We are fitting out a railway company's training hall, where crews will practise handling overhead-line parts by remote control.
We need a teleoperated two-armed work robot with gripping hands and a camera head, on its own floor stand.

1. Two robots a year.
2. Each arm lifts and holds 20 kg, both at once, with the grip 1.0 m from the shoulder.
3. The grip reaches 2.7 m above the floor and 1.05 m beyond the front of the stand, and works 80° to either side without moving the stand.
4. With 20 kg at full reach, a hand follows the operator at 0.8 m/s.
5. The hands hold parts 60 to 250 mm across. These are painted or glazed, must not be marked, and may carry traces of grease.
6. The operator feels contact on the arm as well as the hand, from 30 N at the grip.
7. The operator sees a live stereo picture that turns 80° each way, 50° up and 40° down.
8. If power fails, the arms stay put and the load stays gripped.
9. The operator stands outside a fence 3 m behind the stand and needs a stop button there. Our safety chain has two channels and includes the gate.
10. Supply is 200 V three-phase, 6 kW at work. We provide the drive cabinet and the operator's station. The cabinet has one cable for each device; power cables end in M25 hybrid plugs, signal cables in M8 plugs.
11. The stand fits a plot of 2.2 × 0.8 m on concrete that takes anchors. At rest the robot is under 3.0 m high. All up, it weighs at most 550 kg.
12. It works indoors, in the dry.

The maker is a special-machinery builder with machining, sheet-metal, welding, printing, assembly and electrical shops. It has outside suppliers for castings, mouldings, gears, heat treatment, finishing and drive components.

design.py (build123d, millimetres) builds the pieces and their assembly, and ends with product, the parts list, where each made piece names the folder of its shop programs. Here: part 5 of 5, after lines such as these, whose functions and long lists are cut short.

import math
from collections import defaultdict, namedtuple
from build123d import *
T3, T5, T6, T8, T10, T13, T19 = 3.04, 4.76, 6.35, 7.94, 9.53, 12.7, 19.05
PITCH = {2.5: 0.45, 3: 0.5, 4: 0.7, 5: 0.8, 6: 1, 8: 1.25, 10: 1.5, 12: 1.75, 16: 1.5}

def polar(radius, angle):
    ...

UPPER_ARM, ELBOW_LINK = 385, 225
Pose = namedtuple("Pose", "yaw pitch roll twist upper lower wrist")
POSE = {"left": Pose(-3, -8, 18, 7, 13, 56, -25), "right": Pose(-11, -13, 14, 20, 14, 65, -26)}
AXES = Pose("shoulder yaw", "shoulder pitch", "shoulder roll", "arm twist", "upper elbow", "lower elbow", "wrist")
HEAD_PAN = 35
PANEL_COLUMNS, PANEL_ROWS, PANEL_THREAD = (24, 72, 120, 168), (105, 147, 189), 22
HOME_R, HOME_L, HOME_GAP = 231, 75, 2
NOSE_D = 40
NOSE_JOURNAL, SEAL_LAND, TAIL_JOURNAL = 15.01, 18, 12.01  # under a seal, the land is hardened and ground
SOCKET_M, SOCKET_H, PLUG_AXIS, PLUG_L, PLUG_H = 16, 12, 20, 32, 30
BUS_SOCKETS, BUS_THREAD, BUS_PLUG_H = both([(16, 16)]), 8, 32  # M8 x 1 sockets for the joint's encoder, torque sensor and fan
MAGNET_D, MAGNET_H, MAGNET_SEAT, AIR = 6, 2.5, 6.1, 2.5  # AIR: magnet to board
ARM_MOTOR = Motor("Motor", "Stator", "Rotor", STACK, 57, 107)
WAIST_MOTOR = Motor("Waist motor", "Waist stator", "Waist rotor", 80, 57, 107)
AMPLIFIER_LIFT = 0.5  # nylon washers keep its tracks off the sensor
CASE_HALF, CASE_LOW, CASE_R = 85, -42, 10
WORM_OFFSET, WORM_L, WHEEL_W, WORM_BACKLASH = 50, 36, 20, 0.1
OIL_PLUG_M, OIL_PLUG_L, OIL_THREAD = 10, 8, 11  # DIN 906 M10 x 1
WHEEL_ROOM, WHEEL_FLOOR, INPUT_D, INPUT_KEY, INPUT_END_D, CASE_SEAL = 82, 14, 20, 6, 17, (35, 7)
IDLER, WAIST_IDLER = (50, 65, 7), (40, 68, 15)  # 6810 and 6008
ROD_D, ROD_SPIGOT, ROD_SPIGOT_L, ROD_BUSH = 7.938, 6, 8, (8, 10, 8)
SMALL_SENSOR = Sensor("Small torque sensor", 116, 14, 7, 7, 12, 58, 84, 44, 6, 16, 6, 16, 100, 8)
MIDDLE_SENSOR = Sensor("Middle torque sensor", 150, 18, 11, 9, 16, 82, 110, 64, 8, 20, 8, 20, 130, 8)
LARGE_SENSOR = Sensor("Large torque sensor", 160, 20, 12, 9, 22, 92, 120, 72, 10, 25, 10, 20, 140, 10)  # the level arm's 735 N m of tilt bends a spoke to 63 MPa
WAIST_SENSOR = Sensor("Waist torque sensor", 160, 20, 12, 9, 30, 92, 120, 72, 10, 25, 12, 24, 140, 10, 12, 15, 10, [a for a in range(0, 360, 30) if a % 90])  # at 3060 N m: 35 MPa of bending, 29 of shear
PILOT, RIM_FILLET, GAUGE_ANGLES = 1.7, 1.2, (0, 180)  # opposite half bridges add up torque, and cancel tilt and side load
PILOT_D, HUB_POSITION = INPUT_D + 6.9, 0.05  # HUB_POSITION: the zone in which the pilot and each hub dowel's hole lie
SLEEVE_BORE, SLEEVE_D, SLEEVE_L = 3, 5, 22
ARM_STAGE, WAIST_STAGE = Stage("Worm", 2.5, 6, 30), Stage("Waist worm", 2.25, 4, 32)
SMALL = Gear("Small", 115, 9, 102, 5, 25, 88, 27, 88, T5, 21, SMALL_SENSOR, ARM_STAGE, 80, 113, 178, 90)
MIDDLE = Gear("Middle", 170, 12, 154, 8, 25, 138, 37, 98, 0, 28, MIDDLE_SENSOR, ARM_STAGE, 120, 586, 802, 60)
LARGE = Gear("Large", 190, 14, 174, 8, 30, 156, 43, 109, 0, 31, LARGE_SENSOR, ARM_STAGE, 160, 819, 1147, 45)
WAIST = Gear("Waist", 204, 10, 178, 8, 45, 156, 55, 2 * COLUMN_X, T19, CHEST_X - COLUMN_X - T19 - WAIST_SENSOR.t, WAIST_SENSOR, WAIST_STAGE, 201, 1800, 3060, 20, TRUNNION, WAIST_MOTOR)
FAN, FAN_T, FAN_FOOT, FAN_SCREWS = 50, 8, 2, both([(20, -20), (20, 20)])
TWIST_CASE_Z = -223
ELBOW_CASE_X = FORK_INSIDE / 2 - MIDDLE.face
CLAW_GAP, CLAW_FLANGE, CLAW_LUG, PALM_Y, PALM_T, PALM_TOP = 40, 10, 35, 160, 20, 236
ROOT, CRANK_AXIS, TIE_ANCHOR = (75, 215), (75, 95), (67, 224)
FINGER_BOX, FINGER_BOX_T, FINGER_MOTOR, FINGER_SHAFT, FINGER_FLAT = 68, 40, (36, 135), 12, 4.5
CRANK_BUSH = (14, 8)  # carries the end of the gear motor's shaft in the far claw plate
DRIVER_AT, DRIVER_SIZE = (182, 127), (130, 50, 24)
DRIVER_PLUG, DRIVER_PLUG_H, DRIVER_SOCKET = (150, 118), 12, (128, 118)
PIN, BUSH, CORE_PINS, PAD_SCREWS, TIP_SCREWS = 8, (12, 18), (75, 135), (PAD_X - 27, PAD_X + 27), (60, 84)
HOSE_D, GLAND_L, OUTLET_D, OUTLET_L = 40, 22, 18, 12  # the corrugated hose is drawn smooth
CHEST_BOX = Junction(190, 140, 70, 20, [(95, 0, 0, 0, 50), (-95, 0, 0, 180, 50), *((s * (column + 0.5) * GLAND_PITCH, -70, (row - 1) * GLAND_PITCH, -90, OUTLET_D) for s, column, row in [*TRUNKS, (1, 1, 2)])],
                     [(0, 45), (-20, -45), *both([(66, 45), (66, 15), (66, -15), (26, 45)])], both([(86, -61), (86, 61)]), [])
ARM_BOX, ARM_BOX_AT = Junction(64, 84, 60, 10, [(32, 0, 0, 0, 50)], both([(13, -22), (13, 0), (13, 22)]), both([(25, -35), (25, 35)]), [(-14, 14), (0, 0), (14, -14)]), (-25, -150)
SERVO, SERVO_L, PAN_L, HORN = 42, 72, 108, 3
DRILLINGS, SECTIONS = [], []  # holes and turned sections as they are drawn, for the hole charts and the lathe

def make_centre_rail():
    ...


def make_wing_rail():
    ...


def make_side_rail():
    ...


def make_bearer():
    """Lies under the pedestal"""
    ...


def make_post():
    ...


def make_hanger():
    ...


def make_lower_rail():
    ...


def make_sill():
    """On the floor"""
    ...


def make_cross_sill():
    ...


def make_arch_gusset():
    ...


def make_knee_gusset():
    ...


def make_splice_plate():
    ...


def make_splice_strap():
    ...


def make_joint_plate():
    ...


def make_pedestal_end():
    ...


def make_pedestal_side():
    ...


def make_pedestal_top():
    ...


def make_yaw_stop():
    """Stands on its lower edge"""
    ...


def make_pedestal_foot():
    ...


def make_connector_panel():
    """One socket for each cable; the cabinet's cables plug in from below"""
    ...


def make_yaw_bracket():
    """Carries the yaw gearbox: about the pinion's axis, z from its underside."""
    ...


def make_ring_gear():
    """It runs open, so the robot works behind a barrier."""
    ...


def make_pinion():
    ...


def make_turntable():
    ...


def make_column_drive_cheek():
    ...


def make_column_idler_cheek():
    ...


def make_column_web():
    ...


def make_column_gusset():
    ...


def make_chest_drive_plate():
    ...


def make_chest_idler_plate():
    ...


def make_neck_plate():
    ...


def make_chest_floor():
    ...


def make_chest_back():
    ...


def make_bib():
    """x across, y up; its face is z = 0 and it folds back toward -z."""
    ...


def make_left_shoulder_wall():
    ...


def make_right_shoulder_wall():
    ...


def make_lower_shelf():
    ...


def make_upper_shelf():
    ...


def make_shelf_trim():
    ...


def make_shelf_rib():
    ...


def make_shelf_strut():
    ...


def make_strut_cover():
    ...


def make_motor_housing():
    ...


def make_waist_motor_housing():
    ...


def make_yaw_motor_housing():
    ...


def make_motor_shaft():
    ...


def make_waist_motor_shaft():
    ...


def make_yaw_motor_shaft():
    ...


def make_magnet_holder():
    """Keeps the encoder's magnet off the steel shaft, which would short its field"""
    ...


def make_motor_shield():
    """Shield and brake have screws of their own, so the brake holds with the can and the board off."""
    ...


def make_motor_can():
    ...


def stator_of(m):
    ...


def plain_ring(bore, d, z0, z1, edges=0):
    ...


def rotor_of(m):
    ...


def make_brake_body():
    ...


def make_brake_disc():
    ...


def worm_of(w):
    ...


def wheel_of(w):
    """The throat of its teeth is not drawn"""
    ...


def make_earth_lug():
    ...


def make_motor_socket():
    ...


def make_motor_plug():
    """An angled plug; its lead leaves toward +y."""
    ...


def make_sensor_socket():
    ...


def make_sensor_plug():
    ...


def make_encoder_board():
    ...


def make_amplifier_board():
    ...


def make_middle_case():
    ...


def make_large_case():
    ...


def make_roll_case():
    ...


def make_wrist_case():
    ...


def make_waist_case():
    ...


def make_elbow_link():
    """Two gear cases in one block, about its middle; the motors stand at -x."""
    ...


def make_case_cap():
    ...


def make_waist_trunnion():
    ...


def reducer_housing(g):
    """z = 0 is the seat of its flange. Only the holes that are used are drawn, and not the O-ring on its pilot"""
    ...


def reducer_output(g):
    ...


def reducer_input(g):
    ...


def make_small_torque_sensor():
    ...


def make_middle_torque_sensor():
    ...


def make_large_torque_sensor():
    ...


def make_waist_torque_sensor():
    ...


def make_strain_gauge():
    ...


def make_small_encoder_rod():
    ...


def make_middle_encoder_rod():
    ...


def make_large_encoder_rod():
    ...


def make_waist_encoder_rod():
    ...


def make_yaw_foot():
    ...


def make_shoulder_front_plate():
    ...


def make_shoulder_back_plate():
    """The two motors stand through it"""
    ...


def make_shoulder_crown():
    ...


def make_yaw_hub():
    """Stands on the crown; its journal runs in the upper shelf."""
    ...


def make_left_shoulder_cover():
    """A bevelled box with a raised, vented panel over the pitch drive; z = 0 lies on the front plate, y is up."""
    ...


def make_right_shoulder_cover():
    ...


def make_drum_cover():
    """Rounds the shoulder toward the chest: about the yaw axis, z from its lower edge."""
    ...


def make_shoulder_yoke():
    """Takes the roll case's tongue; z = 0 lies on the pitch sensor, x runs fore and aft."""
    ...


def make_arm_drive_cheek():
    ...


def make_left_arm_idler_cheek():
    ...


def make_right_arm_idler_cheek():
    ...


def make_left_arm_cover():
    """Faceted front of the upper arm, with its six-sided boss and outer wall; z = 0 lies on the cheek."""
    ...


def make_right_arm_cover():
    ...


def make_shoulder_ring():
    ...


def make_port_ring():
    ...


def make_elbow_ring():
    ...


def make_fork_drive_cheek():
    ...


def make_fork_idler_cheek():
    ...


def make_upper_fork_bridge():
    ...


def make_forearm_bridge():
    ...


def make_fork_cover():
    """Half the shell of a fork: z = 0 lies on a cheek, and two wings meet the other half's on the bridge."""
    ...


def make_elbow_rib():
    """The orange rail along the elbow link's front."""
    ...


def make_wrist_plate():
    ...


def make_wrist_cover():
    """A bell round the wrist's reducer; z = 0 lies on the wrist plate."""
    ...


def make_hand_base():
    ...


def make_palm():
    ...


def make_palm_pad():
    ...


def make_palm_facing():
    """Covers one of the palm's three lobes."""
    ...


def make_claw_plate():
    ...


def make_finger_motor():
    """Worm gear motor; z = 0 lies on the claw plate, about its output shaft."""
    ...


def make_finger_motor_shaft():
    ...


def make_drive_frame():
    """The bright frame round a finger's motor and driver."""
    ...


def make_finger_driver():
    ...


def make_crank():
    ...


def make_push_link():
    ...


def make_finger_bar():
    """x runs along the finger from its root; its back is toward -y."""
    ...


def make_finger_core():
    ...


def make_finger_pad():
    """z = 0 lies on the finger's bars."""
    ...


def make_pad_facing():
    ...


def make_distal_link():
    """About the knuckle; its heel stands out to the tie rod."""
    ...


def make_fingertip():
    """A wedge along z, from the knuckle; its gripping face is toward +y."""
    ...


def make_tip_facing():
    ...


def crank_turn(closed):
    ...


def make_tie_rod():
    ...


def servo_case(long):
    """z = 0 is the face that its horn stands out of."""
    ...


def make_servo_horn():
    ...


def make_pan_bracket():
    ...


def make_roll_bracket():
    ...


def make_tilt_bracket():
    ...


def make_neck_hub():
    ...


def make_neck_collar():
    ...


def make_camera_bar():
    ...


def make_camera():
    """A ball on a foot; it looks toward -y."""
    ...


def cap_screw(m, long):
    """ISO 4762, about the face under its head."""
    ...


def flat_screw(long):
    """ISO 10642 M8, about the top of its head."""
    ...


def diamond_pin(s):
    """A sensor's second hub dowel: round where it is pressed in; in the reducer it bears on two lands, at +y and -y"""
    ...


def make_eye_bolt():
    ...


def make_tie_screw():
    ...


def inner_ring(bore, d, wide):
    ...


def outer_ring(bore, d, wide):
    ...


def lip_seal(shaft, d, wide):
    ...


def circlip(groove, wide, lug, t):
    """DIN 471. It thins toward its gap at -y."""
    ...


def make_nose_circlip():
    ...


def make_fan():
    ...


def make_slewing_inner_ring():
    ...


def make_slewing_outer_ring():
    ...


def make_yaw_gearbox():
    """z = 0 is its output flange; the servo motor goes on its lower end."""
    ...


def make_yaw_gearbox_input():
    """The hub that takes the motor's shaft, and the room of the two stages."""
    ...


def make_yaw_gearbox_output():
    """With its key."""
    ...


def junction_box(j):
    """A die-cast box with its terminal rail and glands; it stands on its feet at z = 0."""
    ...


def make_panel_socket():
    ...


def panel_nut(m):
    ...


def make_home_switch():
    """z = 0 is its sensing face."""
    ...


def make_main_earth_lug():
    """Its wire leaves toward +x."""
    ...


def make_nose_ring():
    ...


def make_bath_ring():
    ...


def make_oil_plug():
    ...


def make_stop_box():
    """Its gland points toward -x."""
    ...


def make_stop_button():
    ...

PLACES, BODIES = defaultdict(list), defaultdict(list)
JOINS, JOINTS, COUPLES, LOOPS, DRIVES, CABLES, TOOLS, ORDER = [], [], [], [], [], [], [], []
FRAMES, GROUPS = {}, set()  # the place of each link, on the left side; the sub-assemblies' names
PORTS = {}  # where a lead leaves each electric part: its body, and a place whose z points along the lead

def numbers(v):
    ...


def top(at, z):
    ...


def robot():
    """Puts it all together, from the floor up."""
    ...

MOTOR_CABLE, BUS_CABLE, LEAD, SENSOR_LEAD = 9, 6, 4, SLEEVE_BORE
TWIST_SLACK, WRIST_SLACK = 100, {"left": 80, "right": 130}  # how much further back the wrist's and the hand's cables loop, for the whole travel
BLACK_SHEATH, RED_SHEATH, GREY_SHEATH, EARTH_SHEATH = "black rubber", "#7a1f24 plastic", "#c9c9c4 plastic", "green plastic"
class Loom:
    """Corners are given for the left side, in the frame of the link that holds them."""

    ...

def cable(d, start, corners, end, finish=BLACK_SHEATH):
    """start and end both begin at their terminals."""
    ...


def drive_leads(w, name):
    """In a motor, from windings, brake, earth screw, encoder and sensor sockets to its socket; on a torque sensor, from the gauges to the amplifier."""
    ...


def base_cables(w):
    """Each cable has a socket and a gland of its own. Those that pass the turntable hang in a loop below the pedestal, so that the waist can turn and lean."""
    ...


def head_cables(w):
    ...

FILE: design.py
def arm_cables(w):
    z_box, (box_x, box_z), twist = FRAMES["chest box"].position.Z, ARM_BOX_AT, TWIST_CASE_Z - MIDDLE.worm
    y_hose, y_arm = FRAMES["chest box"].position.Y + CHEST_BOX.foot + CHEST_BOX.deep / 2, CASE_HALF + T13 + ARM_BOX.foot + ARM_BOX.deep / 2
    gland = box_x - ARM_BOX.wide / 2 - GLAND_L
    arch = w.on("chest", (250, y_hose, z_box + 290), (250, y_hose + 280, z_box + 310), (275, y_hose + 265, z_box + 50))  # the slack for the shoulder's three axes
    sag = w.on("upper arm", (gland - 160, y_arm + 125, box_z - 105))
    cable(HOSE_D, w.on("chest", (CHEST_BOX.wide / 2 + GLAND_L, y_hose, z_box), (270, y_hose, z_box)), arch + sag, w.on("upper arm", (gland, y_arm, box_z), (gland - 80, y_arm, box_z)))

    cable(MOTOR_CABLE, w.outlet("chest", 66, z_box + 45, 70), w.on("chest", (120, 390, z_box + 290), (175, 160, z_box + 290)), w.port("shoulder pitch", "motor", 170))
    cable(MOTOR_CABLE, w.outlet("chest", 66, z_box - 15, 80), w.on("chest", (140, 400, z_box - 300), (210, 290, z_box - 300)), w.port("shoulder yaw", "motor", 105))
    cable(SENSOR_LEAD, w.port("shoulder yaw", "sensor", 40), w.on("chest", (168, 70, 1790), (168, 200, 1830), (140, 350, 1900)), w.outlet("chest", 66, z_box + 15, 50))
    cable(LEAD, w.port("shoulder yaw", "encoder", 44), w.on("shoulder", (10, 130, -10), (54, 290, -30)), w.plug("shoulder yaw", 1, 50))
    cable(LEAD, w.port("shoulder pitch", "encoder", 42), w.on("shoulder", (63, 130, 0), (110, 290, 0)), w.plug("shoulder pitch", 0, 50))
    cable(3, w.port("shoulder", "fan", -100), w.on("shoulder", (-8, 150, 10), (36, 300, -20)), w.plug("shoulder yaw", 0, 55))

    cable(MOTOR_CABLE, w.outlet("upper arm", box_x - 13, box_z + 22, 60), w.on("upper arm", (-50, 230, 40)), w.port("shoulder roll", "motor", 110), GREY_SHEATH)
    cable(SENSOR_LEAD, w.port("shoulder pitch", "sensor", 90), w.on("block", (-115, -32, 290)), w.plug("shoulder roll", 1, 50), GREY_SHEATH)
    cable(LEAD, w.port("shoulder roll", "encoder", 26), w.on("upper arm", (-10, -106, -104), (-10, -50, -110), (-62, -35, -114), (-92, 40, -114), (-96, 152, -45)), w.plug("arm box", 2, 40))
    cable(SENSOR_LEAD, w.port("shoulder roll", "sensor", 35), w.on("upper arm", (-98, 76, -135), (-106, 122, -30)), w.plug("arm box", 0, 40))
    cable(LEAD, w.port("arm twist", "encoder", 21), w.on("upper arm", (-50, 25, -104), (-86, 60, -106), (-86, 138, -35)), w.plug("arm box", 1, 40))
    cable(MOTOR_CABLE, w.outlet("upper arm", box_x + 13, box_z + 22, 50), w.on("upper arm", (-40, 229, twist + 115)), w.port("arm twist", "motor", 85))
    cable(SENSOR_LEAD, w.port("arm twist", "sensor", 22), w.on("upper fork", (90, 110, -285), (70, 290, -270)), w.plug("arm twist", 1, 50))

    cable(MOTOR_CABLE, w.outlet("upper arm", box_x + 13, box_z - 22, 55), w.on("upper arm", (-55, 225, -280)) + w.on("upper fork", (-75, 360, -340), (-30, 340, -510), (-135, 310, -490)), w.port("upper elbow", "motor", 90))
    cable(MOTOR_CABLE, w.outlet("upper arm", box_x - 13, box_z - 22, 50), w.on("upper fork", (-85, 345, -215), (-175, 390, -350)) + w.on("elbow", (-175, 229, -100)), w.port("lower elbow", "motor", 90))
    cable(SENSOR_LEAD, w.port("upper elbow", "sensor", 60), w.on("upper fork", (90, 360, -370)), w.plug("arm twist", 0, 100))
    for name, up, z in (("upper elbow", 1, 0), ("lower elbow", -1, -ELBOW_LINK)):
        cable(LEAD, w.port(name, "encoder", 62), w.on("elbow", (-135, 130, z - 25 * up), (-90, 290, z - 25 * up)), w.plug(name, 0, 50), GREY_SHEATH)
        fan = w.on("elbow", (ELBOW_CASE_X + MIDDLE.worm, -CASE_HALF - 6, z - up * (WORM_OFFSET + FAN / 2)), (ELBOW_CASE_X + MIDDLE.worm, -CASE_HALF - 6, z - up * 100))
        cable(3, fan, w.on("elbow", (-40, -CASE_HALF - 6, z - up * 108), (-85, -CASE_HALF - 12, z - up * 108), (-75, -CASE_HALF + 20, z - up * 108), (-75, 290, z - up * 108)), w.plug(name, 1, 45))
    for k, x in enumerate((box_x + 13, box_x - 13)):
        s = 14 * k
        outside = w.on("upper fork", (20, 250 + TWIST_SLACK + s, -280), (125, 90 + s, -320)) + w.on("elbow", (115, s, 0), (185, s, -ELBOW_LINK / 2), (115, s, -ELBOW_LINK))
        if k == 0:
            cable(MOTOR_CABLE, w.outlet("upper arm", x, box_z, 80 + TWIST_SLACK), outside + w.on("forearm", (100, 130, 0)), w.port("wrist", "motor", 90))
        else:
            slack = WRIST_SLACK[w.side]
            wrist = w.on("forearm", (150, 30, -110), *([(135, 140 + slack, -235), (-20, 175 + slack, -250)] if w.sign > 0 else [(165, 150 + slack, -170), (215, 100 + slack, -260)]))
            cable(MOTOR_CABLE, w.outlet("upper arm", x, box_z, 100 + TWIST_SLACK), outside + wrist, claw_port(w, 1, 0, 70), RED_SHEATH)
    cable(SENSOR_LEAD, w.port("lower elbow", "sensor", 70), w.on("forearm", (110, 280, -110)), w.plug("wrist", 1, 50))
    cable(LEAD, w.port("wrist", "encoder", 19), w.on("forearm", (0, 130, -92), (0, 290, -120)), w.plug("wrist", 0, 50), GREY_SHEATH)
    for name in AXES:
        drive_leads(w, name)

    cable(SENSOR_LEAD, w.port("wrist", "sensor", 50), w.on("hand", *[(*polar(150, -85), 0)] * (w.sign < 0), (*polar(190, -155), 15)), Loom().plug(f"{w.side} hand", 0, 40), GREY_SHEATH)
    for k in (1, 2, 3):
        body, frame = PORTS[f"{w.side} finger {k}", "driver"]
        at = lambda *points: Loom().on(body, *points, frame=frame)
        end, y = DRIVER_AT[0] + DRIVER_SIZE[0] / 2, CRANK_AXIS[1] - 15
        cable(LEAD, at((end, DRIVER_AT[1], -14), (end + 25, DRIVER_AT[1], -14)), [], at((CRANK_AXIS[0] + FINGER_BOX / 2 + FINGER_MOTOR[1], y, -20), (end + 25, y, -20)))
    for k in (1, 2):  # the fingers' bus runs from driver to driver
        cable(BUS_CABLE, claw_port(w, k, -1, 120), [], claw_port(w, k + 1, 0, 50))


def claw_port(w, k, face, run):
    """The bus plug in the upper (0) or lower (-1) face of a finger's driver."""
    body, frame = PORTS[f"{w.side} finger {k}", "driver"]
    return Loom().on(body, *((*DRIVER_PLUG, face * DRIVER_SIZE[2] + (face or 1) * (DRIVER_PLUG_H + z)) for z in (0, run)), frame=frame)


def harness():
    base_cables(Loom())
    head_cables(Loom())
    for side in POSE:
        arm_cables(Loom(side))


def arms(finger=None, **angles):
    """A move of both arms."""
    move = {f"{side} {AXES._asdict()[axis]}": angle for side in POSE for axis, angle in angles.items()}
    return move | {f"{side} finger {k}": crank_turn(finger) for side in POSE for k in (1, 2, 3) if finger is not None}


def copies(name, part):
    return [at * part for at in PLACES[name]]


def threads_of(make, *sizes):
    """The tapped holes of a bought piece."""
    DRILLINGS.clear()
    make(*sizes)
    return [{"male": False, "d": h.d, "pitch": h.pitch, "from": numbers(h.at), "to": numbers(h.at + h.along * h.tap)} for h in DRILLINGS if h.tap]


def thread(male, d, pitch, z0, z1):
    return [{"male": male, "d": d, "pitch": pitch, "from": [0, 0, z0], "to": [0, 0, z1]}]


def made(material, finish, *names):
    return {name: {"folder": name.lower().replace(" ", "_"), "material": material, "finish": finish} for name in names}


def bought(what, material, finish, grams, **more):
    return {"bought": what, "material": material, "finish": finish, "grams": grams, **more}


def reducer(g, what, housing, output, shaft):
    return {f"{g.name} reducer housing": bought(what, "aluminium and alloy steel", "bright steel", housing),
            f"{g.name} reducer output": bought(what, "bearing steel", "bright steel", output, threads=threads_of(reducer_output, g)),
            f"{g.name} reducer input": bought(what, "alloy steel", "bright steel", shaft)}


def hub_tolerances(s):
    """A sensor's hub face, pilot and round dowel locate it on its reducer."""
    pilot, holes = [PILOT_D / 2, 0, -PILOT / 2], [numbers((*p, s.web / 2)) for p in s.hub_dowels]
    return {"general": "ISO 2768-mK", "datums": [[PILOT_D / 2 + 2, 0, 0], pilot, holes[0]],
            "features": [{"at": pilot, "size": "h8", "position": HUB_POSITION}, *({"at": at, "size": "H7", "position": HUB_POSITION} for at in holes)]}


if __name__ == "__main__":
    robot()
    harness()
    assembly = Compound(children=[
        *copies("Sill", make_sill()),  # Sill
        *copies("Cross sill", make_cross_sill()),  # Cross sill
        *copies("Flat screw M8x45", flat_screw(45)),  # Flat screw M8x45
        *copies("Post", make_post()),  # Post
        *copies("Centre rail", make_centre_rail()),  # Centre rail
        *copies("Wing rail", make_wing_rail()),  # Wing rail
        *copies("Flat screw M8x90", flat_screw(90)),  # Flat screw M8x90
        *copies("Splice plate", make_splice_plate()),  # Splice plate
        *copies("Splice strap", make_splice_strap()),  # Splice strap
        *copies("Arch gusset", make_arch_gusset()),  # Arch gusset

        *copies("Bearer", make_bearer()),  # Bearer
        *copies("Side rail", make_side_rail()),  # Side rail
        *copies("Knee gusset", make_knee_gusset()),  # Knee gusset
        *copies("Hanger", make_hanger()),  # Hanger
        *copies("Lower rail", make_lower_rail()),  # Lower rail
        *copies("Joint plate", make_joint_plate()),  # Joint plate
        *copies("Pedestal side", make_pedestal_side()),  # Pedestal side
        *copies("Pin 8x20", plain_ring(0, 8, 0, 20, 0.6)),  # Pin 8x20
        *copies("Diamond pin 8x20", diamond_pin(MIDDLE_SENSOR)),  # Diamond pin 8x20
        *copies("Pedestal foot", make_pedestal_foot()),  # Pedestal foot
        *copies("Pedestal top", make_pedestal_top()),  # Pedestal top
        *copies("Yaw stop", make_yaw_stop()),  # Yaw stop
        *copies("Main earth lug", make_main_earth_lug()),  # Main earth lug
        *copies("Home switch", make_home_switch()),  # Home switch
        *copies("Switch nut", panel_nut(12)),  # Switch nut
        *copies("Pedestal end", make_pedestal_end()),  # Pedestal end
        *copies("Connector panel", make_connector_panel()),  # Connector panel
        *copies("Panel socket", make_panel_socket()),  # Panel socket
        *copies("Socket nut", panel_nut(25)),  # Socket nut
        *copies("Sensor socket", make_sensor_socket()),  # Sensor socket
        *copies("Sensor plug", make_sensor_plug()),  # Sensor plug
        *copies("Stop box", make_stop_box()),  # Stop box
        *copies("Stop button", make_stop_button()),  # Stop button
        *copies("Yaw gearbox", make_yaw_gearbox()),  # Yaw gearbox
        *copies("Yaw gearbox output", make_yaw_gearbox_output()),  # Yaw gearbox output
        *copies("Yaw gearbox input", make_yaw_gearbox_input()),  # Yaw gearbox input
        *copies("Motor housing", make_motor_housing()),  # Motor housing
        *copies("Waist motor housing", make_waist_motor_housing()),  # Waist motor housing
        *copies("Yaw motor housing", make_yaw_motor_housing()),  # Yaw motor housing
        *copies("Motor seal", lip_seal(SEAL_LAND, 28, 6)),  # Motor seal
        *copies("Stator", stator_of(ARM_MOTOR)),  # Stator
        *copies("Waist stator", stator_of(WAIST_MOTOR)),  # Waist stator
        *copies("Motor shaft", make_motor_shaft()),  # Motor shaft
        *copies("Waist motor shaft", make_waist_motor_shaft()),  # Waist motor shaft
        *copies("Yaw motor shaft", make_yaw_motor_shaft()),  # Yaw motor shaft
        *copies("Rotor", rotor_of(ARM_MOTOR)),  # Rotor
        *copies("Waist rotor", rotor_of(WAIST_MOTOR)),  # Waist rotor
        *copies("Magnet holder", make_magnet_holder()),  # Magnet holder
        *copies("Encoder magnet", plain_ring(0, MAGNET_D, 0, MAGNET_H)),  # Encoder magnet
        *copies("Bearing 6002 inner ring", inner_ring(15, 32, 9)),  # Bearing 6002 inner ring
        *copies("Bearing 6002 outer ring", outer_ring(15, 32, 9)),  # Bearing 6002 outer ring
        *copies("Nose circlip", make_nose_circlip()),  # Nose circlip
        *copies("Bearing 6001 inner ring", inner_ring(12, 28, 8)),  # Bearing 6001 inner ring
        *copies("Bearing 6001 outer ring", outer_ring(12, 28, 8)),  # Bearing 6001 outer ring
        *copies("Motor shield", make_motor_shield()),  # Motor shield
        *copies("Earth lug", make_earth_lug()),  # Earth lug
        *copies("Brake body", make_brake_body()),  # Brake body
        *copies("Brake disc", make_brake_disc()),  # Brake disc
        *copies("Encoder board", make_encoder_board()),  # Encoder board
        *copies("Motor can", make_motor_can()),  # Motor can
        *copies("Motor socket", make_motor_socket()),  # Motor socket
        *copies("Motor plug", make_motor_plug()),  # Motor plug
        *copies("Nose ring", make_nose_ring()),  # Nose ring
        *copies("Yaw bracket", make_yaw_bracket()),  # Yaw bracket
        *copies("Pinion", make_pinion()),  # Pinion
        *copies("Pinion circlip", circlip(23.9, 3, 4.4, 1.2)),  # Pinion circlip
        *copies("Waist case", make_waist_case()),  # Waist case
        *copies("Case seal", lip_seal(INPUT_END_D, *CASE_SEAL)),  # Case seal
        *copies("Bath ring", make_bath_ring()),  # Bath ring
        *copies("Column drive cheek", make_column_drive_cheek()),  # Column drive cheek
        *copies("Waist reducer housing", reducer_housing(WAIST)),  # Waist reducer housing
        *copies("Waist reducer output", reducer_output(WAIST)),  # Waist reducer output
        *copies("Waist reducer input", reducer_input(WAIST)),  # Waist reducer input
        *copies("Waist worm wheel", wheel_of(WAIST_STAGE)),  # Waist worm wheel
        *copies("Wheel circlip", circlip(19, 2.6, 4, 1.2)),  # Wheel circlip
        *copies("Rod bush", plain_ring(*ROD_BUSH[:2], 0, ROD_BUSH[2], 0.3)),  # Rod bush
        *copies("Oil plug", make_oil_plug()),  # Oil plug
        *copies("Waist torque sensor", make_waist_torque_sensor()),  # Waist torque sensor
        *copies("Large torque sensor", make_large_torque_sensor()),  # Large torque sensor
        *copies("Pin 10x20", plain_ring(0, 10, 0, 20, 0.6)),  # Pin 10x20
        *copies("Diamond pin 10x20", diamond_pin(LARGE_SENSOR)),  # Diamond pin 10x20
        *copies("Pin 12x24", plain_ring(0, 12, 0, 24, 0.6)),  # Pin 12x24
        *copies("Diamond pin 12x24", diamond_pin(WAIST_SENSOR)),  # Diamond pin 12x24
        *copies("Lead grommet", plain_ring(SLEEVE_BORE, SLEEVE_D, 0, SLEEVE_L)),  # Lead grommet
        *copies("Waist encoder rod", make_waist_encoder_rod()),  # Waist encoder rod
        *copies("Strain gauge", make_strain_gauge()),  # Strain gauge
        *copies("Board washer", plain_ring(2.7, 6, 0, AMPLIFIER_LIFT)),  # Board washer
        *copies("Amplifier board", make_amplifier_board()),  # Amplifier board
        *copies("Waist trunnion", make_waist_trunnion()),  # Waist trunnion
        *copies("Waist worm", worm_of(WAIST_STAGE)),  # Waist worm
        *copies("Worm circlip", circlip(11.5, 1.8, 3.3, 1)),  # Worm circlip
        *copies("Column web", make_column_web()),  # Column web
        *copies("Column idler cheek", make_column_idler_cheek()),  # Column idler cheek
        *copies("Column gusset", make_column_gusset()),  # Column gusset
        *copies("Turntable", make_turntable()),  # Turntable
        *copies("Ring gear", make_ring_gear()),  # Ring gear
        *copies("Slewing outer ring", make_slewing_outer_ring()),  # Slewing outer ring
        *copies("Slewing inner ring", make_slewing_inner_ring()),  # Slewing inner ring
        *copies("Chest drive plate", make_chest_drive_plate()),  # Chest drive plate
        *copies("Neck plate", make_neck_plate()),  # Neck plate
        *copies("Chest floor", make_chest_floor()),  # Chest floor
        *copies("Chest back", make_chest_back()),  # Chest back
        *copies("Bib", make_bib()),  # Bib
        *copies("Chest idler plate", make_chest_idler_plate()),  # Chest idler plate
        *copies("Bearing 6008 inner ring", inner_ring(*WAIST_IDLER)),  # Bearing 6008 inner ring
        *copies("Bearing 6008 outer ring", outer_ring(*WAIST_IDLER)),  # Bearing 6008 outer ring
        *copies("Chest junction box", junction_box(CHEST_BOX)),  # Chest junction box
        *copies("Pan servo case", servo_case(PAN_L)),  # Pan servo case
        *copies("Pan servo horn", make_servo_horn()),  # Pan servo horn
        *copies("Neck collar", make_neck_collar()),  # Neck collar
        *copies("Pan bracket", make_pan_bracket()),  # Pan bracket
        *copies("Head servo case", servo_case(SERVO_L)),  # Head servo case
        *copies("Head servo horn", make_servo_horn()),  # Head servo horn
        *copies("Roll bracket", make_roll_bracket()),  # Roll bracket
        *copies("Neck hub", make_neck_hub()),  # Neck hub
        *copies("Tilt bracket", make_tilt_bracket()),  # Tilt bracket
        *copies("Camera bar", make_camera_bar()),  # Camera bar
        *copies("Camera", make_camera()),  # Camera
        *copies("Shoulder front plate", make_shoulder_front_plate()),  # Shoulder front plate
        *copies("Large case", make_large_case()),  # Large case
        *copies("Large reducer housing", reducer_housing(LARGE)),  # Large reducer housing
        *copies("Large reducer output", reducer_output(LARGE)),  # Large reducer output
        *copies("Large reducer input", reducer_input(LARGE)),  # Large reducer input
        *copies("Worm wheel", wheel_of(ARM_STAGE)),  # Worm wheel
        *copies("Large encoder rod", make_large_encoder_rod()),  # Large encoder rod
        *copies("Case cap", make_case_cap()),  # Case cap
        *copies("Worm", worm_of(ARM_STAGE)),  # Worm
        *copies("Bore cap", plain_ring(0, NOSE_D, 0, 7, 0.5)),  # Bore cap
        *copies("Shoulder crown", make_shoulder_crown()),  # Shoulder crown
        *copies("Yaw hub", make_yaw_hub()),  # Yaw hub
        *copies("Shoulder back plate", make_shoulder_back_plate()),  # Shoulder back plate
        *copies("Fan", make_fan()),  # Fan
        *copies("Drum cover", make_drum_cover()),  # Drum cover
        *copies("Left shoulder cover", make_left_shoulder_cover()),  # Left shoulder cover
        *copies("Yaw foot", make_yaw_foot()),  # Yaw foot
        *copies("Lower shelf", make_lower_shelf()),  # Lower shelf
        *copies("Shelf rib", make_shelf_rib()),  # Shelf rib
        *copies("Shelf strut", make_shelf_strut()),  # Shelf strut
        *copies("Strut cover", make_strut_cover()),  # Strut cover
        *copies("Upper shelf", make_upper_shelf()),  # Upper shelf
        *copies("Bearing 6810 inner ring", inner_ring(*IDLER)),  # Bearing 6810 inner ring
        *copies("Bearing 6810 outer ring", outer_ring(*IDLER)),  # Bearing 6810 outer ring
        *copies("Shelf trim", make_shelf_trim()),  # Shelf trim
        *copies("Eye bolt", make_eye_bolt()),  # Eye bolt
        *copies("Left shoulder wall", make_left_shoulder_wall()),  # Left shoulder wall
        *copies("Shoulder yoke", make_shoulder_yoke()),  # Shoulder yoke
        *copies("Roll case", make_roll_case()),  # Roll case
        *copies("Arm drive cheek", make_arm_drive_cheek()),  # Arm drive cheek
        *copies("Middle case", make_middle_case()),  # Middle case
        *copies("Middle reducer housing", reducer_housing(MIDDLE)),  # Middle reducer housing
        *copies("Middle reducer output", reducer_output(MIDDLE)),  # Middle reducer output
        *copies("Middle reducer input", reducer_input(MIDDLE)),  # Middle reducer input
        *copies("Middle torque sensor", make_middle_torque_sensor()),  # Middle torque sensor
        *copies("Middle encoder rod", make_middle_encoder_rod()),  # Middle encoder rod
        *copies("Upper fork bridge", make_upper_fork_bridge()),  # Upper fork bridge
        *copies("Arm junction box", junction_box(ARM_BOX)),  # Arm junction box
        *copies("Left arm idler cheek", make_left_arm_idler_cheek()),  # Left arm idler cheek
        *copies("Left arm cover", make_left_arm_cover()),  # Left arm cover
        *copies("Shoulder ring", make_shoulder_ring()),  # Shoulder ring
        *copies("Port ring", make_port_ring()),  # Port ring
        *copies("Elbow link", make_elbow_link()),  # Elbow link
        *copies("Fork drive cheek", make_fork_drive_cheek()),  # Fork drive cheek
        *copies("Fork idler cheek", make_fork_idler_cheek()),  # Fork idler cheek
        *copies("Elbow rib", make_elbow_rib()),  # Elbow rib
        *copies("Wrist case", make_wrist_case()),  # Wrist case
        *copies("Wrist plate", make_wrist_plate()),  # Wrist plate
        *copies("Wrist cover", make_wrist_cover()),  # Wrist cover
        *copies("Small reducer housing", reducer_housing(SMALL)),  # Small reducer housing
        *copies("Small reducer output", reducer_output(SMALL)),  # Small reducer output
        *copies("Small reducer input", reducer_input(SMALL)),  # Small reducer input
        *copies("Small torque sensor", make_small_torque_sensor()),  # Small torque sensor
        *copies("Pin 6x16", plain_ring(0, 6, 0, 16, 0.6)),  # Pin 6x16
        *copies("Diamond pin 6x16", diamond_pin(SMALL_SENSOR)),  # Diamond pin 6x16
        *copies("Small encoder rod", make_small_encoder_rod()),  # Small encoder rod
        *copies("Forearm bridge", make_forearm_bridge()),  # Forearm bridge
        *copies("Fork cover", make_fork_cover()),  # Fork cover
        *copies("Elbow ring", make_elbow_ring()),  # Elbow ring
        *copies("Hand base", make_hand_base()),  # Hand base
        *copies("Finger bar", make_finger_bar()),  # Finger bar
        *copies("Finger core", make_finger_core()),  # Finger core
        *copies("Bush", plain_ring(PIN + 0.04, BUSH[0], 0, BUSH[1], 0.3)),  # Bush
        *copies("Push link", make_push_link()),  # Push link
        *copies("Distal link", make_distal_link()),  # Distal link
        *copies("Pin 8x35", plain_ring(0, PIN, 0, 35, 0.6)),  # Pin 8x35
        *copies("Crank", make_crank()),  # Crank
        *copies("Finger pad", make_finger_pad()),  # Finger pad
        *copies("Pad facing", make_pad_facing()),  # Pad facing
        *copies("Fingertip", make_fingertip()),  # Fingertip
        *copies("Tip facing", make_tip_facing()),  # Tip facing
        *copies("Claw plate", make_claw_plate()),  # Claw plate
        *copies("Pin 8x50", plain_ring(0, PIN, 0, 50, 0.6)),  # Pin 8x50
        *copies("Crank bush", plain_ring(PIN + 0.04, CRANK_BUSH[0], 0, CRANK_BUSH[1], 0.3)),  # Crank bush
        *copies("Tie rod", make_tie_rod()),  # Tie rod
        *copies("Tie screw", make_tie_screw()),  # Tie screw
        *copies("Finger motor case", make_finger_motor()),  # Finger motor case
        *copies("Finger motor shaft", make_finger_motor_shaft()),  # Finger motor shaft
        *copies("Drive frame", make_drive_frame()),  # Drive frame
        *copies("Finger driver", make_finger_driver()),  # Finger driver
        *copies("Palm", make_palm()),  # Palm
        *copies("Palm pad", make_palm_pad()),  # Palm pad
        *copies("Palm facing", make_palm_facing()),  # Palm facing
        *copies("Right shoulder cover", make_right_shoulder_cover()),  # Right shoulder cover
        *copies("Right shoulder wall", make_right_shoulder_wall()),  # Right shoulder wall
        *copies("Right arm idler cheek", make_right_arm_idler_cheek()),  # Right arm idler cheek
        *copies("Right arm cover", make_right_arm_cover()),  # Right arm cover
        *copies("Screw M2.5x6", cap_screw(2.5, 6)),  # Screw M2.5x6
        *copies("Screw M3x6", cap_screw(3, 6)),  # Screw M3x6
        *copies("Screw M3x10", cap_screw(3, 10)),  # Screw M3x10
        *copies("Screw M3x12", cap_screw(3, 12)),  # Screw M3x12
        *copies("Screw M3x16", cap_screw(3, 16)),  # Screw M3x16
        *copies("Screw M3x25", cap_screw(3, 25)),  # Screw M3x25
        *copies("Screw M3x30", cap_screw(3, 30)),  # Screw M3x30
        *copies("Screw M3x60", cap_screw(3, 60)),  # Screw M3x60
        *copies("Screw M4x8", cap_screw(4, 8)),  # Screw M4x8
        *copies("Screw M4x12", cap_screw(4, 12)),  # Screw M4x12
        *copies("Screw M4x16", cap_screw(4, 16)),  # Screw M4x16
        *copies("Screw M4x20", cap_screw(4, 20)),  # Screw M4x20
        *copies("Screw M4x25", cap_screw(4, 25)),  # Screw M4x25
        *copies("Screw M4x35", cap_screw(4, 35)),  # Screw M4x35
        *copies("Screw M4x45", cap_screw(4, 45)),  # Screw M4x45
        *copies("Screw M5x16", cap_screw(5, 16)),  # Screw M5x16
        *copies("Screw M5x25", cap_screw(5, 25)),  # Screw M5x25
        *copies("Screw M5x30", cap_screw(5, 30)),  # Screw M5x30
        *copies("Screw M5x35", cap_screw(5, 35)),  # Screw M5x35
        *copies("Screw M5x50", cap_screw(5, 50)),  # Screw M5x50
        *copies("Screw M6x10", cap_screw(6, 10)),  # Screw M6x10
        *copies("Screw M6x16", cap_screw(6, 16)),  # Screw M6x16
        *copies("Screw M6x20", cap_screw(6, 20)),  # Screw M6x20
        *copies("Screw M6x25", cap_screw(6, 25)),  # Screw M6x25
        *copies("Screw M6x30", cap_screw(6, 30)),  # Screw M6x30
        *copies("Screw M6x35", cap_screw(6, 35)),  # Screw M6x35
        *copies("Screw M8x20", cap_screw(8, 20)),  # Screw M8x20
        *copies("Screw M8x25", cap_screw(8, 25)),  # Screw M8x25
        *copies("Screw M8x30", cap_screw(8, 30)),  # Screw M8x30
        *copies("Screw M8x35", cap_screw(8, 35)),  # Screw M8x35
        *copies("Screw M8x45", cap_screw(8, 45)),  # Screw M8x45
        *copies("Screw M8x80", cap_screw(8, 80)),  # Screw M8x80
        *copies("Screw M10x25", cap_screw(10, 25)),  # Screw M10x25
        *copies("Screw M10x30", cap_screw(10, 30)),  # Screw M10x30
        *copies("Screw M10x35", cap_screw(10, 35)),  # Screw M10x35
        *copies("Screw M10x40", cap_screw(10, 40)),  # Screw M10x40
        *copies("Screw M10x80", cap_screw(10, 80)),  # Screw M10x80
    ])

    ALLOY, BRIGHT, DARK, BLACK, ORANGE = "aluminium 6061-T6", "aluminium", "#3b3b3d paint", "#1c1c1e paint", "#f28c00 paint"
    WORM_SET, WAIST_WORM_SET = (f"worm and wheel, module {w.module}, {w.starts} starts, {w.teeth} teeth, right hand, centres {WORM_OFFSET}" for w in (ARM_STAGE, WAIST_STAGE))
    BRAKE = "spring-applied brake 2 N m, 24 V 8 W, bore 10, 52 x 22, with flange and encoder posts"
    MOTOR, LONG_MOTOR = (f"frameless servo motor 60 x {size}, 6000 rpm at most, potted windings" for size in ("50, 200 V 750 W, 2.4 N m", "80, 200 V 1200 W, 3.8 N m"))
    GEARBOX, SLEWING, FINGER_DRIVE = "planetary gearbox 80, 100 to 1, 130 N m, keyed shaft 25", "crossed roller slewing ring 160 x 295 x 45", "brushless worm gear motor 48 V 60 W, 300 to 1, 30 N m, with encoder"
    PAN_SERVO, HEAD_SERVO, MOTOR_CONNECTOR = "servo actuator 42 x 108, 24 V 30 W, cycloidal, 5 N m", "servo actuator 42 x 72, 24 V 20 W, cycloidal, 5 N m", "M16 hybrid servo connector, keyed, 250 V 16 A, socket and angled plug"
    PANEL_CONNECTOR, SENSOR_CONNECTOR = "M25 hybrid panel socket, keyed, 4 + 8 contacts, 630 V 30 A, with nut", "M8 sensor connector, keyed, 6 contacts, 30 V 1.5 A, socket and straight plug"
    STOP = "emergency stop button in its box 68 x 68, 40 mm head, two channels, 24 V"
    HOME = "inductive proximity switch M12 x 1 x 75, 24 V, 4 mm, with two nuts"
    product = {
        "name": "Teleoperated dual-arm work robot",
        "yearly": 2,
        "pieces": {
            **made("aluminium 6063-T6", "#dcdad2 anodised aluminium", "Centre rail", "Wing rail", "Side rail", "Bearer", "Post", "Hanger", "Lower rail", "Sill", "Cross sill"),
            **made(ALLOY, BRIGHT, "Arch gusset", "Knee gusset", "Splice plate", "Splice strap", "Joint plate", "Pedestal end", "Pedestal side", "Pedestal top", "Pedestal foot", "Yaw bracket", "Turntable", "Column drive cheek", "Column idler cheek",
                   "Column web", "Column gusset", "Waist case", "Waist trunnion", "Motor housing", "Motor shield", "Motor can", "Middle case", "Large case", "Roll case", "Elbow link", "Case cap", "Yaw foot", "Yaw hub",
                   "Wrist plate", "Finger bar", "Push link", "Distal link", "Drive frame", "Camera bar", "Neck hub", "Waist motor housing", "Yaw motor housing", "Magnet holder"),
            **made(ALLOY, DARK, "Connector panel", "Neck plate", "Chest floor", "Chest back", "Left shoulder wall", "Right shoulder wall", "Lower shelf", "Upper shelf", "Shelf rib", "Shoulder front plate", "Shoulder back plate",
                   "Shoulder crown", "Arm drive cheek", "Left arm idler cheek", "Right arm idler cheek", "Fork drive cheek", "Fork idler cheek", "Upper fork bridge", "Forearm bridge", "Wrist case", "Neck collar",
                   "Shelf strut", "Strut cover"),
            **made(ALLOY, BLACK, "Hand base", "Palm", "Claw plate", "Finger core"),
            **made(ALLOY, ORANGE, "Chest drive plate", "Chest idler plate", "Shelf trim", "Shoulder ring", "Port ring", "Elbow ring", "Elbow rib"),
            **made("aluminium 7075-T6", BRIGHT, SMALL_SENSOR.name, MIDDLE_SENSOR.name, LARGE_SENSOR.name, WAIST_SENSOR.name, "Crank"),
            **made("aluminium 7075-T6", DARK, "Shoulder yoke"),
            **made("aluminium 5052-H32", ORANGE, "Bib"),
            **made("aluminium 5052-H32", BRIGHT, "Pan bracket", "Roll bracket", "Tilt bracket"),
            **made("steel C45", "blackened steel", "Ring gear", "Pinion", "Yaw stop"),
            **made("steel C45", "steel", "Motor shaft", "Waist motor shaft", "Yaw motor shaft"),
            **made("stainless steel 304", "stainless steel", "Tie rod", *(f"{g.name} encoder rod" for g in (SMALL, MIDDLE, LARGE, WAIST))),
            **made("ASA", "#3b3b3d plastic", "Left shoulder cover", "Right shoulder cover", "Left arm cover", "Right arm cover", "Fork cover"),
            **made("ASA", "#1c1c1e plastic", "Drum cover", "Wrist cover"),
            **made("ASA", "#f2d488 plastic", "Fingertip", "Finger pad", "Palm pad"),
            **made("rubber NBR", "#f5a21b rubber", "Tip facing", "Pad facing", "Palm facing"),
            **made("FR4", "green", "Encoder board", "Amplifier board"),
            **reducer(SMALL, "strain wave reducer, light input shaft unit 25, 80 to 1, 113 N m mean, crossed roller output", 1000, 430, 170),
            **reducer(MIDDLE, "strain wave reducer, light input shaft unit 40, 120 to 1, 586 N m mean, crossed roller output", 3350, 1450, 300),
            **reducer(LARGE, "strain wave reducer, light input shaft unit 45, 160 to 1, 819 N m mean, crossed roller output", 4800, 1850, 350),
            **reducer(WAIST, "cycloidal reducer unit 125, 201 to 1, 1800 N m at 4 rpm, angular contact output", 10900, 1900, 400),
            "Worm": bought(WORM_SET, "case-hardened steel", "bright steel", 150),
            "Worm wheel": bought(WORM_SET, "phosphor bronze", "bronze", 400),
            "Waist worm": bought(WAIST_WORM_SET, "case-hardened steel", "bright steel", 150),
            "Waist worm wheel": bought(WAIST_WORM_SET, "phosphor bronze", "bronze", 400),
            "Stator": bought(MOTOR, "laminated steel and copper", "copper", 600),
            "Rotor": bought(MOTOR, "steel with neodymium magnets", "nickel", 330),
            "Waist stator": bought(LONG_MOTOR, "laminated steel and copper", "copper", 920),
            "Waist rotor": bought(LONG_MOTOR, "steel with neodymium magnets", "nickel", 520),
            "Brake body": bought(BRAKE, "mild steel", "zinc steel", 250, threads=threads_of(make_brake_body)),
            "Brake disc": bought(BRAKE, "steel hub with linings", "black", 25),
            "Encoder magnet": bought("diametral neodymium magnet 6 x 2.5", "neodymium", "nickel", 0.5),
            "Strain gauge": bought("foil strain gauge, shear half bridge, 1 kilohm, 5 V", "polyimide and constantan", "#b8742a plastic", 0.1),
            "Earth lug": bought("earth ring lug M3, 1.5 mm2, with toothed lock washer", "copper", "tin", 1),
            "Main earth lug": bought("earth ring lug M6, 6 mm2, with toothed lock washer", "copper", "tin", 2),
            "Motor socket": bought(MOTOR_CONNECTOR, "brass", "nickel", 18, threads=thread(True, SOCKET_M, PITCH[SOCKET_M], 0, -7)),
            "Motor plug": bought(MOTOR_CONNECTOR, "zinc die casting", "nickel", 45),
            "Sensor socket": bought(SENSOR_CONNECTOR, "brass", "nickel", 5, threads=thread(True, 8, 1, 0, -BUS_THREAD)),
            "Sensor plug": bought(SENSOR_CONNECTOR, "brass and PA6", "black plastic", 5),
            "Oil plug": bought("taper screw plug DIN906 M10x1, steel, hexagon socket 5", "steel", "zinc steel", 3.9, threads=thread(True, OIL_PLUG_M, 1, 0, -OIL_PLUG_L)),
            "Rod bush": bought("wrapped plain bush 8 x 10 x 8, PTFE lined", "bronze", "bronze", 1.8),
            "Motor seal": bought("shaft seal 18 x 28 x 6", "rubber FKM", "black rubber", 4),
            "Case seal": bought("shaft seal 17 x 35 x 7", "rubber NBR", "black rubber", 9),
            "Nose ring": {"bought": "ORING 36x2"},
            "Bath ring": {"bought": "ORING 85x2.5"},
            "Board washer": {"bought": "NYLON M2.5"},
            "Lead grommet": bought("rubber cable sleeve grommet 3 x 5 x 22", "rubber CR", "black rubber", 0.4),
            "Bore cap": bought("sealing end cap 40 x 7", "rubber NBR", "black rubber", 10),
            "Nose circlip": bought("bore circlip DIN 472 32 x 1.2", "spring steel", "blackened steel", 2, flexible=True),
            "Worm circlip": bought("shaft circlip DIN 471 12 x 1", "spring steel", "blackened steel", 0.5, flexible=True),
            "Wheel circlip": bought("shaft circlip DIN 471 20 x 1.2", "spring steel", "blackened steel", 1.3, flexible=True),
            "Pinion circlip": bought("shaft circlip DIN 471 25 x 1.2", "spring steel", "blackened steel", 2, flexible=True),
            **{f"Bearing {n} {r} ring": {"bought": f"BEARING {n}"} for n in (6001, 6002) for r in ("inner", "outer")},
            "Bearing 6810 inner ring": bought("thin section bearing 50 x 65 x 7, radial, 6.1 kN, clearance C3", "bearing steel", "bright steel", 21),
            "Bearing 6810 outer ring": bought("thin section bearing 50 x 65 x 7, radial, 6.1 kN, clearance C3", "bearing steel", "bright steel", 31),
            "Bearing 6008 inner ring": bought("deep groove ball bearing 6008-2RS, 40 x 68 x 15", "bearing steel", "bright steel", 65),
            "Bearing 6008 outer ring": bought("deep groove ball bearing 6008-2RS, 40 x 68 x 15", "bearing steel", "bright steel", 125),
            "Slewing inner ring": bought(SLEWING, "bearing steel", "bright steel", 5600, threads=threads_of(make_slewing_inner_ring)),
            "Slewing outer ring": bought(SLEWING, "bearing steel", "bright steel", 6900),
            "Yaw gearbox": bought(GEARBOX, "steel and aluminium", "bright steel", 1900, threads=threads_of(make_yaw_gearbox)),
            "Yaw gearbox input": bought(GEARBOX, "alloy steel", "bright steel", 520),
            "Yaw gearbox output": bought(GEARBOX, "alloy steel", "bright steel", 550),
            "Finger motor case": bought(FINGER_DRIVE, "aluminium and steel", "black paint", 950),
            "Finger motor shaft": bought(FINGER_DRIVE, "alloy steel", "bright steel", 105),
            "Finger driver": bought("brushless servo driver 48 V 5 A, fieldbus, with a 5 V sensor port", "aluminium", "black paint", 140, threads=threads_of(make_finger_driver)),
            "Pan servo case": bought(PAN_SERVO, "aluminium", "black paint", 430, threads=threads_of(servo_case, PAN_L)),
            "Pan servo horn": bought(PAN_SERVO, "aluminium", "aluminium", 30, threads=threads_of(make_servo_horn)),
            "Head servo case": bought(HEAD_SERVO, "aluminium", "aluminium", 310, threads=threads_of(servo_case, SERVO_L)),
            "Head servo horn": bought(HEAD_SERVO, "aluminium", "aluminium", 30, threads=threads_of(make_servo_horn)),
            "Camera": bought("wide-angle ball camera 48 mm, 5 V 2 W", "aluminium and glass", "chrome", 90, threads=threads_of(make_camera)),
            "Chest junction box": bought("junction box 190 x 140 x 70, IP65, 250 V 40 A terminals, with glands", "die-cast aluminium", "black paint", 1500),
            "Arm junction box": bought("junction box 64 x 84 x 60, IP65, 250 V 20 A terminals, with glands", "die-cast aluminium", "black paint", 420, threads=threads_of(junction_box, ARM_BOX)),
            "Fan": bought("axial fan 50 x 50 x 10, 24 V 1.5 W", "PBT", "black plastic", 18),
            "Panel socket": bought(PANEL_CONNECTOR, "brass", "nickel", 70, threads=thread(True, 25, 1.5, 0, -PANEL_THREAD)),
            "Socket nut": bought(PANEL_CONNECTOR, "brass", "nickel", 10, threads=thread(False, 25, 1.5, 0, 4)),
            "Stop box": bought(STOP, "PC", "yellow plastic", 150),
            "Stop button": bought(STOP, "PA6", "red plastic", 40),
            "Home switch": bought(HOME, "brass", "nickel", 35, threads=thread(True, 12, 1, 0, 5 - HOME_L)),
            "Switch nut": bought(HOME, "brass", "nickel", 5, threads=thread(False, 12, 1, 0, 4)),
            "Bush": bought("sintered bronze bush 8 x 12 x 18", "sintered bronze", "bronze", 8),
            "Crank bush": bought("sintered bronze bush 8 x 14 x 8", "sintered bronze", "bronze", 5.5),
            "Eye bolt": bought("lifting eye bolt M8 x 20", "steel", "zinc steel", 50, threads=thread(True, 8, PITCH[8], 0, -20)),
            "Tie screw": bought("shoulder screw DIN 923 M5 x 5", "steel", "bright steel", 4, threads=thread(True, 5, PITCH[5], 0, -7)),
            **{name: {"bought": name.replace(kind, standard)} for kind, standard in (("Screw", "ISO4762"), ("Flat screw", "ISO10642"), ("Pin", "ISO2338")) for name in PLACES if name.startswith(kind + " ")},  # cap screws are of class 12.9
            "Pin 12x24": bought("hardened dowel pin 12 m6 x 24, steel, ISO 8734", "hardened steel", "bright steel", 21),
            **{f"Diamond pin {s.dowel}x{s.dowel_l}": bought(f"hardened diamond locating pin {s.dowel} x {s.dowel_l}, straight, shank m6, head g6", "hardened steel", "bright steel", grams)
               for s, grams in ((SMALL_SENSOR, 2.7), (MIDDLE_SENSOR, 6.5), (LARGE_SENSOR, 10), (WAIST_SENSOR, 17))},
        },
        # Each finger's two bars and core are clamped as a stack, and the ring gear is screwed to the turntable with its teeth running true to the slewing
        #   ring's seat; then their pin holes are reamed through, and each set is marked and stays together.
        "tolerances": {"together": [["Finger bar", "Finger core"], ["Ring gear", "Turntable"]],
                       **{s.name: hub_tolerances(s) for s in (SMALL_SENSOR, MIDDLE_SENSOR, LARGE_SENSOR, WAIST_SENSOR)}},
        "bodies": dict(BODIES),
        "joins": JOINS,  # every screw also has medium thread locker
        "joints": JOINTS,  # each range is that of the axis alone; the controller keeps the claws off the frame and the body
        "couples": COUPLES,
        "loops": LOOPS,
        "drives": DRIVES,
        "tools": TOOLS,
        # The drives; its cables end at the connector panel, each at a socket of its own:
        #   M25 for the 16 motors, the 2 hands, the head and the earth; M8 for the 2 cameras, the home switch and the stop button.
        # Cable ties and edge guards are not drawn
        # The cabinet has the main breaker, a fuse for each drive and each rail, and the earth bar; a 6 mm2 wire earths the pedestal's foot.
        # 200 V three-phase, 3 x 40 A: one servo drive (15 A peak) for each of the 16 motors, which draw 4.5 A, the waist's 7 A. A motor cable has 4 x 1 mm2
        #   for the phases and earth, a pair for the brake and a screened four-core for the sensor bus. The waist motors are fed straight from
        #   the panel, the shoulder's yaw and pitch motors through the chest box; the other six cables of an arm run on, uncut, through its hose and arm box.
        # 24 V, 10 A: the 16 brakes (0.35 A each, one output of each drive), the 6 fans (on the brake's pair, at a motor's sensor socket),
        #   the 3 head servos (in a chain from the head's cable), and the waist's home switch (to an input of its drive).
        # 48 V, 20 A: the 6 finger drivers (5 A peak), in a chain from each hand's red cable; each driver feeds its motor and reads its encoder.
        # 5 V, 3 A: the 31 encoder boards and 15 gauge amplifiers, on the sensor bus of the motor and hand cables; each lead has its own socket on a motor,
        #   an arm box or a finger driver, or its own gland in the chest box. Each camera has a grey lead of its own to the panel.
        # The safety relay takes the torque off all drives and drops the brakes. Its two channels run through the operator's stop button,
        #   the cabinet's stop button and the interlock of the barrier's gate.
        "cables": CABLES,
        "order": ORDER,
        "show": [
            {"move": {"waist pitch": 8, "head pan": -HEAD_PAN, "head tilt": 20, **arms(yaw=25, pitch=35, roll=-5, twist=-10, upper=5, lower=-20, wrist=45, finger=-15)}, "seconds": 1.3},
            {"move": arms(yaw=35, pitch=40, wrist=80, finger=45), "seconds": 1.4},
            {"move": {"waist yaw": 35, "waist pitch": -6, "head pan": 0, "head roll": 12, "head tilt": -25, **arms(pitch=75, roll=12, twist=10, upper=25, lower=-10, wrist=125)}, "seconds": 1.5},
            {"move": {"waist yaw": 0, "waist pitch": 0, "head roll": 0, "head tilt": 0, **arms(**dict.fromkeys((*Pose._fields, "finger"), 0))}, "seconds": 2},
        ],
        "stands": False,
        "mounted": ["Sill-1", "Sill-2"],  # by four M8 floor anchors, which are not drawn
        # The power is the draw at work; the motors' ratings add up to 12 kW
        "spec": {"grams": 400000, "volts": 200, "watts": 6000, "loads": [{"on": f"Palm-{k}", "newtons": 200, "way": [0, 0, -1], "at": numbers(top(at, PALM_TOP - PALM_Y).position)} for k, at in enumerate(PLACES["Palm"], 1)]},
    }
